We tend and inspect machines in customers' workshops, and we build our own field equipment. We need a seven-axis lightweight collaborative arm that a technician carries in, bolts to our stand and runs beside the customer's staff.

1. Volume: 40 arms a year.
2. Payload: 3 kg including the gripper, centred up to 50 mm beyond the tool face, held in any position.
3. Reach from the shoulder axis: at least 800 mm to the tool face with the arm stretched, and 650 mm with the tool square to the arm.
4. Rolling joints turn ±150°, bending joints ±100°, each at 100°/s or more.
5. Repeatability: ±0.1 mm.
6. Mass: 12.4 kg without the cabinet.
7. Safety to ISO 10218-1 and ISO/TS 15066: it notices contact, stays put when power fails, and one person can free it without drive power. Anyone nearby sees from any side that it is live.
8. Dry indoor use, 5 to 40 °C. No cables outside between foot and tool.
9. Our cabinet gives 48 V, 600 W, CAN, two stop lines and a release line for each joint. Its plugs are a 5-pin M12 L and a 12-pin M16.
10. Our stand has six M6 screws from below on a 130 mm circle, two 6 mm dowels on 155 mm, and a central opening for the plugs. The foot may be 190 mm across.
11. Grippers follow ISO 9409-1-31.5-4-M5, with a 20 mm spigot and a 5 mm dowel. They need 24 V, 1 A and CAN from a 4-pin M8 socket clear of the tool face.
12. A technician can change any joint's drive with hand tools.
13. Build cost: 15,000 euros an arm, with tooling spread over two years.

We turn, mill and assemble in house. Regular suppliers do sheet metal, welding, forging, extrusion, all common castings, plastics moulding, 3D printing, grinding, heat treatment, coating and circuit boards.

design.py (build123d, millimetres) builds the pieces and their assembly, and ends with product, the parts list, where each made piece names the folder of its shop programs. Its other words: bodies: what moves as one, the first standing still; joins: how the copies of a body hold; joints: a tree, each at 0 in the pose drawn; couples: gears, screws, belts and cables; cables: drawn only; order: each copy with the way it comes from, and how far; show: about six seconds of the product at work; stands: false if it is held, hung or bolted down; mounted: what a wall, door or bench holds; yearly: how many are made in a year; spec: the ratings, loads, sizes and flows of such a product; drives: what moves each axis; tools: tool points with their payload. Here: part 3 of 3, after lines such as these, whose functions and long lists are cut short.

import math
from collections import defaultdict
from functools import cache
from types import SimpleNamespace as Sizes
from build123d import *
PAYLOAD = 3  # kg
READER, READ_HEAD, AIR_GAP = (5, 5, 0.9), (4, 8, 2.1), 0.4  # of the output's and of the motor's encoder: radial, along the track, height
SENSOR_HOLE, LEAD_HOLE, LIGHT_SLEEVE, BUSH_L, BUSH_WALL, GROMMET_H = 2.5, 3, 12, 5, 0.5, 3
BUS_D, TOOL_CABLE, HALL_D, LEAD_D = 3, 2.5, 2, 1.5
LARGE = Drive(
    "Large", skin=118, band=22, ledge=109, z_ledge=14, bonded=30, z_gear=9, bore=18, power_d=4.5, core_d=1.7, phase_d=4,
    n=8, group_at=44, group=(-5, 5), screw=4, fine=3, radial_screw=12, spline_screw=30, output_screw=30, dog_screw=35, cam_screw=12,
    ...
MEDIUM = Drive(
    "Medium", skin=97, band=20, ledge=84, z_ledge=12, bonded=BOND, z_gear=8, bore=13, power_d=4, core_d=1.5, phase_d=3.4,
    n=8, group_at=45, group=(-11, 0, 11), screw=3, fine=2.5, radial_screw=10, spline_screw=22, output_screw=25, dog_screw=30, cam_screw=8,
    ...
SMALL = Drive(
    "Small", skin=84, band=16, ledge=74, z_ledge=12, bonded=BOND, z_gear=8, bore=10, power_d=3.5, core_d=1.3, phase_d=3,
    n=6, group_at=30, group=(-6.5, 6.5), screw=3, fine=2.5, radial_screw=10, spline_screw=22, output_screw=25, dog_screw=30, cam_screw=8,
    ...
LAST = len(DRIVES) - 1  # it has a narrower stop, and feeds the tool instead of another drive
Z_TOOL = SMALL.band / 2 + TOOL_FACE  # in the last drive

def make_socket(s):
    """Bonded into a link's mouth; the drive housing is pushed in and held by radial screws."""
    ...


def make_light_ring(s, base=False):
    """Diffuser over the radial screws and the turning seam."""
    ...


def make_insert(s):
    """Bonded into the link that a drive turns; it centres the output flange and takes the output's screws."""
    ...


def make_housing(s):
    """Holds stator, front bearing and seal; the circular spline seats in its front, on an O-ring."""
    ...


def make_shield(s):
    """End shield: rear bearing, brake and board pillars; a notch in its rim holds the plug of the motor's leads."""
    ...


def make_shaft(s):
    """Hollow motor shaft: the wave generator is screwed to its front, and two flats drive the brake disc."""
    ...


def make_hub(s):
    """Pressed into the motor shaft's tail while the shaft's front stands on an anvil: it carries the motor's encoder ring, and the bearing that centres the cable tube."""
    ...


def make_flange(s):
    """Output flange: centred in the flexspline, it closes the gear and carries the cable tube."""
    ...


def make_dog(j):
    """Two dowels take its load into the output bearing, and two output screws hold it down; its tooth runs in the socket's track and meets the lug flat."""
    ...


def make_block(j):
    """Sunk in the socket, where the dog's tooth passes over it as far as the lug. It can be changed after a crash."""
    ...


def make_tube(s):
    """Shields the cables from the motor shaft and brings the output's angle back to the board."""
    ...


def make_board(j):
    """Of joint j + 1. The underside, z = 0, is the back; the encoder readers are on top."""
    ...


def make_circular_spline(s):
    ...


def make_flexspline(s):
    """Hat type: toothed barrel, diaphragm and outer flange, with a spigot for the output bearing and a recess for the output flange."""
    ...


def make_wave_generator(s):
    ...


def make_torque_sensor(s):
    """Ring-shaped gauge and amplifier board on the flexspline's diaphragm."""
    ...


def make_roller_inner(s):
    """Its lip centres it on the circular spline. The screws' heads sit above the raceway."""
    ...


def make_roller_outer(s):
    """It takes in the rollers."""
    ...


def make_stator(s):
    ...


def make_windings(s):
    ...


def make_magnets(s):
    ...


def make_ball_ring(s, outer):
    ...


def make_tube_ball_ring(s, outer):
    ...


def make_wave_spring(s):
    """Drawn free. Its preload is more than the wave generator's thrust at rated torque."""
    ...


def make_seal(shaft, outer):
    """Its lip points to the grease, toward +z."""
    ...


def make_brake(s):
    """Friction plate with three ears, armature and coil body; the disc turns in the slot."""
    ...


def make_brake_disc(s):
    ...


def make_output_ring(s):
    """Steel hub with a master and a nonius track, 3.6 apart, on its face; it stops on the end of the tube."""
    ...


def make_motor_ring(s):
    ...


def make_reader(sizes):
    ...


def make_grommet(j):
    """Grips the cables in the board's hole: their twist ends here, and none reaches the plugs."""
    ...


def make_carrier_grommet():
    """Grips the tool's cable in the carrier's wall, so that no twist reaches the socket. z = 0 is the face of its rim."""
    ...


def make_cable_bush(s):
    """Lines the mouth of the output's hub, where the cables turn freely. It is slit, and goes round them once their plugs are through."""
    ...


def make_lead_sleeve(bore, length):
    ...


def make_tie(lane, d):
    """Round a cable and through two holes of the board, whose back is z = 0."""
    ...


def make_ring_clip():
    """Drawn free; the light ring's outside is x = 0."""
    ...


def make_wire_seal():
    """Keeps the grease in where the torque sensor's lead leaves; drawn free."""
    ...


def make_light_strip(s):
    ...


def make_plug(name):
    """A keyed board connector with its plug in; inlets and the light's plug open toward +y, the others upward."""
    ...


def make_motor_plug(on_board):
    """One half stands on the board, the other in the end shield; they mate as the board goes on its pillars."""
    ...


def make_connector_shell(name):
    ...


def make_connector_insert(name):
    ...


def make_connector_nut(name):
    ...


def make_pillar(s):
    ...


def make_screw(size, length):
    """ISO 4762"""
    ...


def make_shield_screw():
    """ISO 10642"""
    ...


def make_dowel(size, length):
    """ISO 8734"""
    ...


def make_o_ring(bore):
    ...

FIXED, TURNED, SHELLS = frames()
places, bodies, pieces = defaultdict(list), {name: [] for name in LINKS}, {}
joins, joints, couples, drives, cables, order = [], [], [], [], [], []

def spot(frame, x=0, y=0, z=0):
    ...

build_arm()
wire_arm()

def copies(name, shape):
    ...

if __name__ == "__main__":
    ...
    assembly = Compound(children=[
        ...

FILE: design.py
        *copies("Large motor encoder ring", make_motor_ring(LARGE)),  # Large motor encoder ring
        *copies("Large output encoder ring", make_output_ring(LARGE)),  # Large output encoder ring
        *copies("Large pillar", make_pillar(LARGE)),  # Large pillar
        *copies("Large drive board", make_board(0)),  # Large drive board
        *copies("Large cable bush", make_cable_bush(LARGE)),  # Large cable bush
        *copies("Large lead sleeve", make_lead_sleeve(HALL_D, LARGE.z_shield - LARGE.z_brake)),  # Large lead sleeve
        *copies("Large output insert", make_insert(LARGE)),  # Large output insert
        *copies("Large drive socket", make_socket(LARGE)),  # Large drive socket
        *copies("Large light ring", make_light_ring(LARGE)),  # Large light ring
        *copies("Medium drive socket", make_socket(MEDIUM)),  # Medium drive socket
        *copies("Medium light strip", make_light_strip(MEDIUM)),  # Medium light strip
        *copies("Medium housing", make_housing(MEDIUM)),  # Medium housing
        *copies("Medium end shield", make_shield(MEDIUM)),  # Medium end shield
        *copies("Medium motor shaft", make_shaft(MEDIUM)),  # Medium motor shaft
        *copies("Medium stator", make_stator(MEDIUM)),  # Medium stator
        *copies("Medium windings", make_windings(MEDIUM)),  # Medium windings
        *copies("Medium rotor", make_magnets(MEDIUM)),  # Medium rotor
        *copies("Medium ball bearing outer ring", make_ball_ring(MEDIUM, outer=True)),  # Medium ball bearing outer ring
        *copies("Medium ball bearing inner ring", make_ball_ring(MEDIUM, outer=False)),  # Medium ball bearing inner ring
        *copies("Medium wave spring", make_wave_spring(MEDIUM)),  # Medium wave spring
        *copies("Medium shaft seal", make_seal(MEDIUM.shaft_end, MEDIUM.shaft + 7)),  # Medium shaft seal
        *copies("Medium tube seal", make_seal(MEDIUM.tube, MEDIUM.tube_seal)),  # Medium tube seal
        *copies("Medium brake", make_brake(MEDIUM)),  # Medium brake
        *copies("Medium brake disc", make_brake_disc(MEDIUM)),  # Medium brake disc
        *copies("Medium circular spline", make_circular_spline(MEDIUM)),  # Medium circular spline
        *copies("Medium wave generator", make_wave_generator(MEDIUM)),  # Medium wave generator
        *copies("Medium flexspline", make_flexspline(MEDIUM)),  # Medium flexspline
        *copies("Medium torque sensor", make_torque_sensor(MEDIUM)),  # Medium torque sensor
        *copies("Medium crossed roller inner ring", make_roller_inner(MEDIUM)),  # Medium crossed roller inner ring
        *copies("Medium crossed roller outer ring", make_roller_outer(MEDIUM)),  # Medium crossed roller outer ring
        *copies("Medium O-ring", make_o_ring(MEDIUM.o_ring)),  # Medium O-ring
        *copies("Medium spline O-ring", make_o_ring(MEDIUM.spline_ring)),  # Medium spline O-ring
        *copies("Medium output flange", make_flange(MEDIUM)),  # Medium output flange
        *copies("Medium cable tube", make_tube(MEDIUM)),  # Medium cable tube
        *copies("Medium cable grommet", make_grommet(2)),  # Medium cable grommet
        *copies("Medium stop dog", make_dog(2)),  # Medium stop dog
        *copies("Medium stop block", make_block(2)),  # Medium stop block
        *copies("Medium encoder hub", make_hub(MEDIUM)),  # Medium encoder hub
        *copies("Medium tube bearing outer ring", make_tube_ball_ring(MEDIUM, outer=True)),  # Medium tube bearing outer ring
        *copies("Medium tube bearing inner ring", make_tube_ball_ring(MEDIUM, outer=False)),  # Medium tube bearing inner ring
        *copies("Medium power tie", make_tie("Power", MEDIUM.inlet_d)),  # Medium power tie
        *copies("Medium motor encoder ring", make_motor_ring(MEDIUM)),  # Medium motor encoder ring
        *copies("Medium output encoder ring", make_output_ring(MEDIUM)),  # Medium output encoder ring
        *copies("Medium pillar", make_pillar(MEDIUM)),  # Medium pillar
        *copies("Medium drive board", make_board(2)),  # Medium drive board
        *copies("Medium cable bush", make_cable_bush(MEDIUM)),  # Medium cable bush
        *copies("Medium lead sleeve", make_lead_sleeve(HALL_D, MEDIUM.z_shield - MEDIUM.z_brake)),  # Medium lead sleeve
        *copies("Medium output insert", make_insert(MEDIUM)),  # Medium output insert
        *copies("Medium light ring", make_light_ring(MEDIUM)),  # Medium light ring
        *copies("Small drive socket", make_socket(SMALL)),  # Small drive socket
        *copies("Small light strip", make_light_strip(SMALL)),  # Small light strip
        *copies("Small housing", make_housing(SMALL)),  # Small housing
        *copies("Small end shield", make_shield(SMALL)),  # Small end shield
        *copies("Small motor shaft", make_shaft(SMALL)),  # Small motor shaft
        *copies("Small stator", make_stator(SMALL)),  # Small stator
        *copies("Small windings", make_windings(SMALL)),  # Small windings
        *copies("Small rotor", make_magnets(SMALL)),  # Small rotor
        *copies("Small ball bearing outer ring", make_ball_ring(SMALL, outer=True)),  # Small ball bearing outer ring
        *copies("Small ball bearing inner ring", make_ball_ring(SMALL, outer=False)),  # Small ball bearing inner ring
        *copies("Small wave spring", make_wave_spring(SMALL)),  # Small wave spring
        *copies("Small shaft seal", make_seal(SMALL.shaft_end, SMALL.shaft + 7)),  # Small shaft seal
        *copies("Small tube seal", make_seal(SMALL.tube, SMALL.tube_seal)),  # Small tube seal
        *copies("Small brake", make_brake(SMALL)),  # Small brake
        *copies("Small brake disc", make_brake_disc(SMALL)),  # Small brake disc
        *copies("Small circular spline", make_circular_spline(SMALL)),  # Small circular spline
        *copies("Small wave generator", make_wave_generator(SMALL)),  # Small wave generator
        *copies("Small flexspline", make_flexspline(SMALL)),  # Small flexspline
        *copies("Small torque sensor", make_torque_sensor(SMALL)),  # Small torque sensor
        *copies("Small crossed roller inner ring", make_roller_inner(SMALL)),  # Small crossed roller inner ring
        *copies("Small crossed roller outer ring", make_roller_outer(SMALL)),  # Small crossed roller outer ring
        *copies("Small O-ring", make_o_ring(SMALL.o_ring)),  # Small O-ring
        *copies("Small spline O-ring", make_o_ring(SMALL.spline_ring)),  # Small spline O-ring
        *copies("Small output flange", make_flange(SMALL)),  # Small output flange
        *copies("Small cable tube", make_tube(SMALL)),  # Small cable tube
        *copies("Small cable grommet", make_grommet(4)),  # Small cable grommet
        *copies("Small stop dog", make_dog(4)),  # Small stop dog
        *copies("Small stop block", make_block(4)),  # Small stop block
        *copies("Small encoder hub", make_hub(SMALL)),  # Small encoder hub
        *copies("Small tube bearing outer ring", make_tube_ball_ring(SMALL, outer=True)),  # Small tube bearing outer ring
        *copies("Small tube bearing inner ring", make_tube_ball_ring(SMALL, outer=False)),  # Small tube bearing inner ring
        *copies("Small power tie", make_tie("Power", SMALL.inlet_d)),  # Small power tie
        *copies("Small motor encoder ring", make_motor_ring(SMALL)),  # Small motor encoder ring
        *copies("Small output encoder ring", make_output_ring(SMALL)),  # Small output encoder ring
        *copies("Small pillar", make_pillar(SMALL)),  # Small pillar
        *copies("Small drive board", make_board(4)),  # Small drive board
        *copies("Small cable bush", make_cable_bush(SMALL)),  # Small cable bush
        *copies("Small lead sleeve", make_lead_sleeve(HALL_D, SMALL.z_shield - SMALL.z_brake)),  # Small lead sleeve
        *copies("Small output insert", make_insert(SMALL)),  # Small output insert
        *copies("Small light ring", make_light_ring(SMALL)),  # Small light ring
        *copies("Wrist drive board", make_board(5)),  # Wrist drive board
        *copies("Tool drive board", make_board(LAST)),  # Tool drive board
        *copies("Tool stop dog", make_dog(LAST)),  # Tool stop dog
        *copies("Tool stop block", make_block(LAST)),  # Tool stop block
        *copies("Tool cable grommet", make_grommet(LAST)),  # Tool cable grommet
        *copies("Carrier grommet", make_carrier_grommet()),  # Carrier grommet
        *copies("Wire seal", make_wire_seal()),  # Wire seal
        *copies("Power inlet", make_plug("Power inlet")),  # Power inlet
        *copies("Power outlet", make_plug("Power outlet")),  # Power outlet
        *copies("Wrist power outlet", make_plug("Wrist power outlet")),  # Wrist power outlet
        *copies("Tool outlet", make_plug("Tool outlet")),  # Tool outlet
        *copies("Bus inlet", make_plug("Bus inlet")),  # Bus inlet
        *copies("Bus outlet", make_plug("Bus outlet")),  # Bus outlet
        *copies("Sensor plug", make_plug("Sensor plug")),  # Sensor plug
        *copies("Motor plug", make_motor_plug(on_board=True)),  # Motor plug
        *copies("Motor lead plug", make_motor_plug(on_board=False)),  # Motor lead plug
        *copies("Hall plug", make_plug("Hall plug")),  # Hall plug
        *copies("Brake plug", make_plug("Brake plug")),  # Brake plug
        *copies("Light plug", make_plug("Light plug")),  # Light plug
        *copies("Output reader iC-MU150", make_reader(READER)),  # Output reader iC-MU150
        *copies("Output reader iC-MU", make_reader(READER)),  # Output reader iC-MU
        *copies("Motor read head", make_reader(READ_HEAD)),  # Motor read head
        *copies("Bus tie", make_tie("Bus", BUS_D)),  # Bus tie
        *copies("Light lead sleeve", make_lead_sleeve(LEAD_D, LIGHT_SLEEVE)),  # Light lead sleeve
        *copies("Ring clip", make_ring_clip()),  # Ring clip
        *copies("Shield screw", make_shield_screw()),  # Shield screw
        *copies("Bus connector", make_connector_shell("Bus")),  # Bus connector
        *copies("Bus connector insert", make_connector_insert("Bus")),  # Bus connector insert
        *copies("Bus connector nut", make_connector_nut("Bus")),  # Bus connector nut
        *copies("Power connector", make_connector_shell("Power")),  # Power connector
        *copies("Power connector insert", make_connector_insert("Power")),  # Power connector insert
        *copies("Power connector nut", make_connector_nut("Power")),  # Power connector nut
        *copies("Tool connector", make_connector_shell("Tool")),  # Tool connector
        *copies("Tool connector insert", make_connector_insert("Tool")),  # Tool connector insert
        *copies("Tool connector nut", make_connector_nut("Tool")),  # Tool connector nut
        *copies("Screw M3x8", make_screw(3, 8)),  # Screw M3x8
        *copies("Screw M4x35", make_screw(4, 35)),  # Screw M4x35
        *copies("Screw M3x12", make_screw(3, 12)),  # Screw M3x12
        *copies("Screw M2x10", make_screw(2, 10)),  # Screw M2x10
        *copies("Screw M3x6", make_screw(3, 6)),  # Screw M3x6
        *copies("Screw M4x30", make_screw(4, 30)),  # Screw M4x30
        *copies("Screw M4x12", make_screw(4, 12)),  # Screw M4x12
        *copies("Screw M2.5x8", make_screw(2.5, 8)),  # Screw M2.5x8
        *copies("Screw M3x22", make_screw(3, 22)),  # Screw M3x22
        *copies("Screw M3x30", make_screw(3, 30)),  # Screw M3x30
        *copies("Screw M2.5x6", make_screw(2.5, 6)),  # Screw M2.5x6
        *copies("Screw M3x25", make_screw(3, 25)),  # Screw M3x25
        *copies("Screw M3x10", make_screw(3, 10)),  # Screw M3x10
        *copies("Dowel 4x35", make_dowel(4, 35)),  # Dowel 4x35
        *copies("Dowel 3x30", make_dowel(3, 30)),  # Dowel 3x30
        *copies("Dowel 4x14", make_dowel(4, 14)),  # Dowel 4x14
        *copies("Dowel 3x12", make_dowel(3, 12)),  # Dowel 3x12
        *copies("Dowel 4x10", make_dowel(4, 10)),  # Dowel 4x10
        *copies("Dowel 5x10", make_dowel(5, 10)),  # Dowel 5x10
    ])

# Supply: 48 V, 600 W from the control cabinet, which is left out; it comes in by the M12 L connector under the pedestal.
#   The cabinet's electronic breaker trips at 12.5 A, and its chopper puts the braking energy into a 5 ohm resistor from 51 V on; the boards' diodes take spikes only.
# 48 V rail: the orange cable (48 V, 0 V, earth; AWG 16 to J3, 18 to J5, 20 to J7) is plugged into each board and runs through the bore to the next inlet.
#   The fuses are graded: 8 A in the outlet of J5 (4.7 A rated, 7.8 with J6 and J7 at their limit and the tool fed), 5 A in that of J6 (2.6 A, 4.2), 2 A before the tool's converter.
#   A 0.5 A fuse on each board guards the leads and plugs of brake and light strip.
# 24 V rail: 1 A for the tool, from a converter on the last board that limits its current and starts again after a short.
#   Its screened cable (24 V, 0 V, CAN high, CAN low) ends in the M8 socket in the side of the nose, clear of the tool's face.
# 5 V rail: 0.4 A from a step-down converter on each board, for encoder readers and Hall sensors.
# 3.3 V rail: 0.15 A from a regulator behind it, for controller, torque sensor and bus transceiver.
# Earth: from the orange cable through a board pillar to each drive's housing and its socket or the pedestal; to the tool through its cable's screen and the socket's shell.
# Bus and stop: the green cable (CAN high, CAN low, stop A, stop B, a core for each brake and their return; AWG 28) runs beside it, from the M16 connector under the pedestal.
#   The bus is terminated in the cabinet and on the last board, where the stop lines end.
#   On the cabinet's two-channel stop button the axes ramp down, and its safety relay then drops both 48 V stop lines. Either line alone takes the torque away
#   and closes the brakes: A disables the gate driver and the brake's upper switch, B the bridge's inputs and the brake's lower switch.
#   Each controller reads both lines and the brake's coil, and does not release the brake while they disagree.
# Release without drive power: the cabinet's release box has a floating 48 V battery, a selector for the axis and a hold-to-run button. It feeds one coil through
#   that brake's core and two diodes, past the board's switches, supply and controller; the motors stay dead, and the brake closes when the button is let go.
# Motor: three-phase bridge on the joint's board, red lead; 9.2, 5.5 and 3.4 A rated, limited to 16, 12 and 7.5 A, the gears' peak torque, by four-wire shunts.
#   Hall sensors and the winding's thermistor: white lead to the controller.
# Brake: between its two switches, black lead; 0.1 A to open, then pulsed to half of that, 1.3 W. Light strip: low-side switch, blue lead, 0.04 A.
# Encoders: an incremental read head on the board faces the motor's ring; a nonius chip faces the output's two tracks and gives the absolute angle.
# Torque sensor: grey lead through the bore to the controller's analogue input.
# Cables are loose, fine-stranded, thin-wall ETFE cores in a braid, without a jacket. Each is gripped in its board's grommet and tied before the next inlet;
#   between the two it twists freely, through the bore and the link's loose turn, over 70 of its diameters or more.
#   They are made and tested with both plugs on: the outlet's plug is threaded through the bore, and the slit bush and split grommet go round the cables afterwards.
# Screws are 12.9 with thread locker: M4 at 4 N m, M3 at 1.8, M2.5 at 1 and M2 at 0.5; those in the brass pillars at 0.5.
product = {
    "name": "Seven-axis lightweight collaborative arm",
    "yearly": 40,
    "pieces": pieces,
    "bodies": bodies,
    "joins": joins,
    "joints": joints,
    "couples": couples,
    "drives": drives,
    "tools": [{"on": "Tool flange-1", "at": list(spot(TURNED[6], z=Z_TOOL)), "payload_kg": PAYLOAD}],
    "cables": cables,
    "order": order,
    "stands": False,
    "mounted": ["Pedestal-1"],
    "show": [
        {"move": {"J1": -70, "J2": 30, "J3": -11, "J4": -20, "J5": 0, "J6": -20, "J7": 0}, "seconds": 1.2},
        {"move": {"J1": -70, "J2": 50, "J3": -11, "J4": -15, "J5": 0, "J6": -7, "J7": -180}, "seconds": 1.1},
        {"move": {"J1": 20, "J2": 10, "J3": 50, "J4": -50, "J5": -80, "J6": 30, "J7": -60}, "seconds": 1.2},
        {"move": {"J1": 105, "J2": 45, "J3": -11, "J4": -15, "J5": 0, "J6": -12, "J7": 40}, "seconds": 1.3},
        {"move": {"J1": 0, "J2": 0, "J3": 0, "J4": 0, "J5": 0, "J6": 0, "J7": 0}, "seconds": 1.4},
    ],
    "spec": {"grams": 12400, "volts": 48, "watts": 600},
}
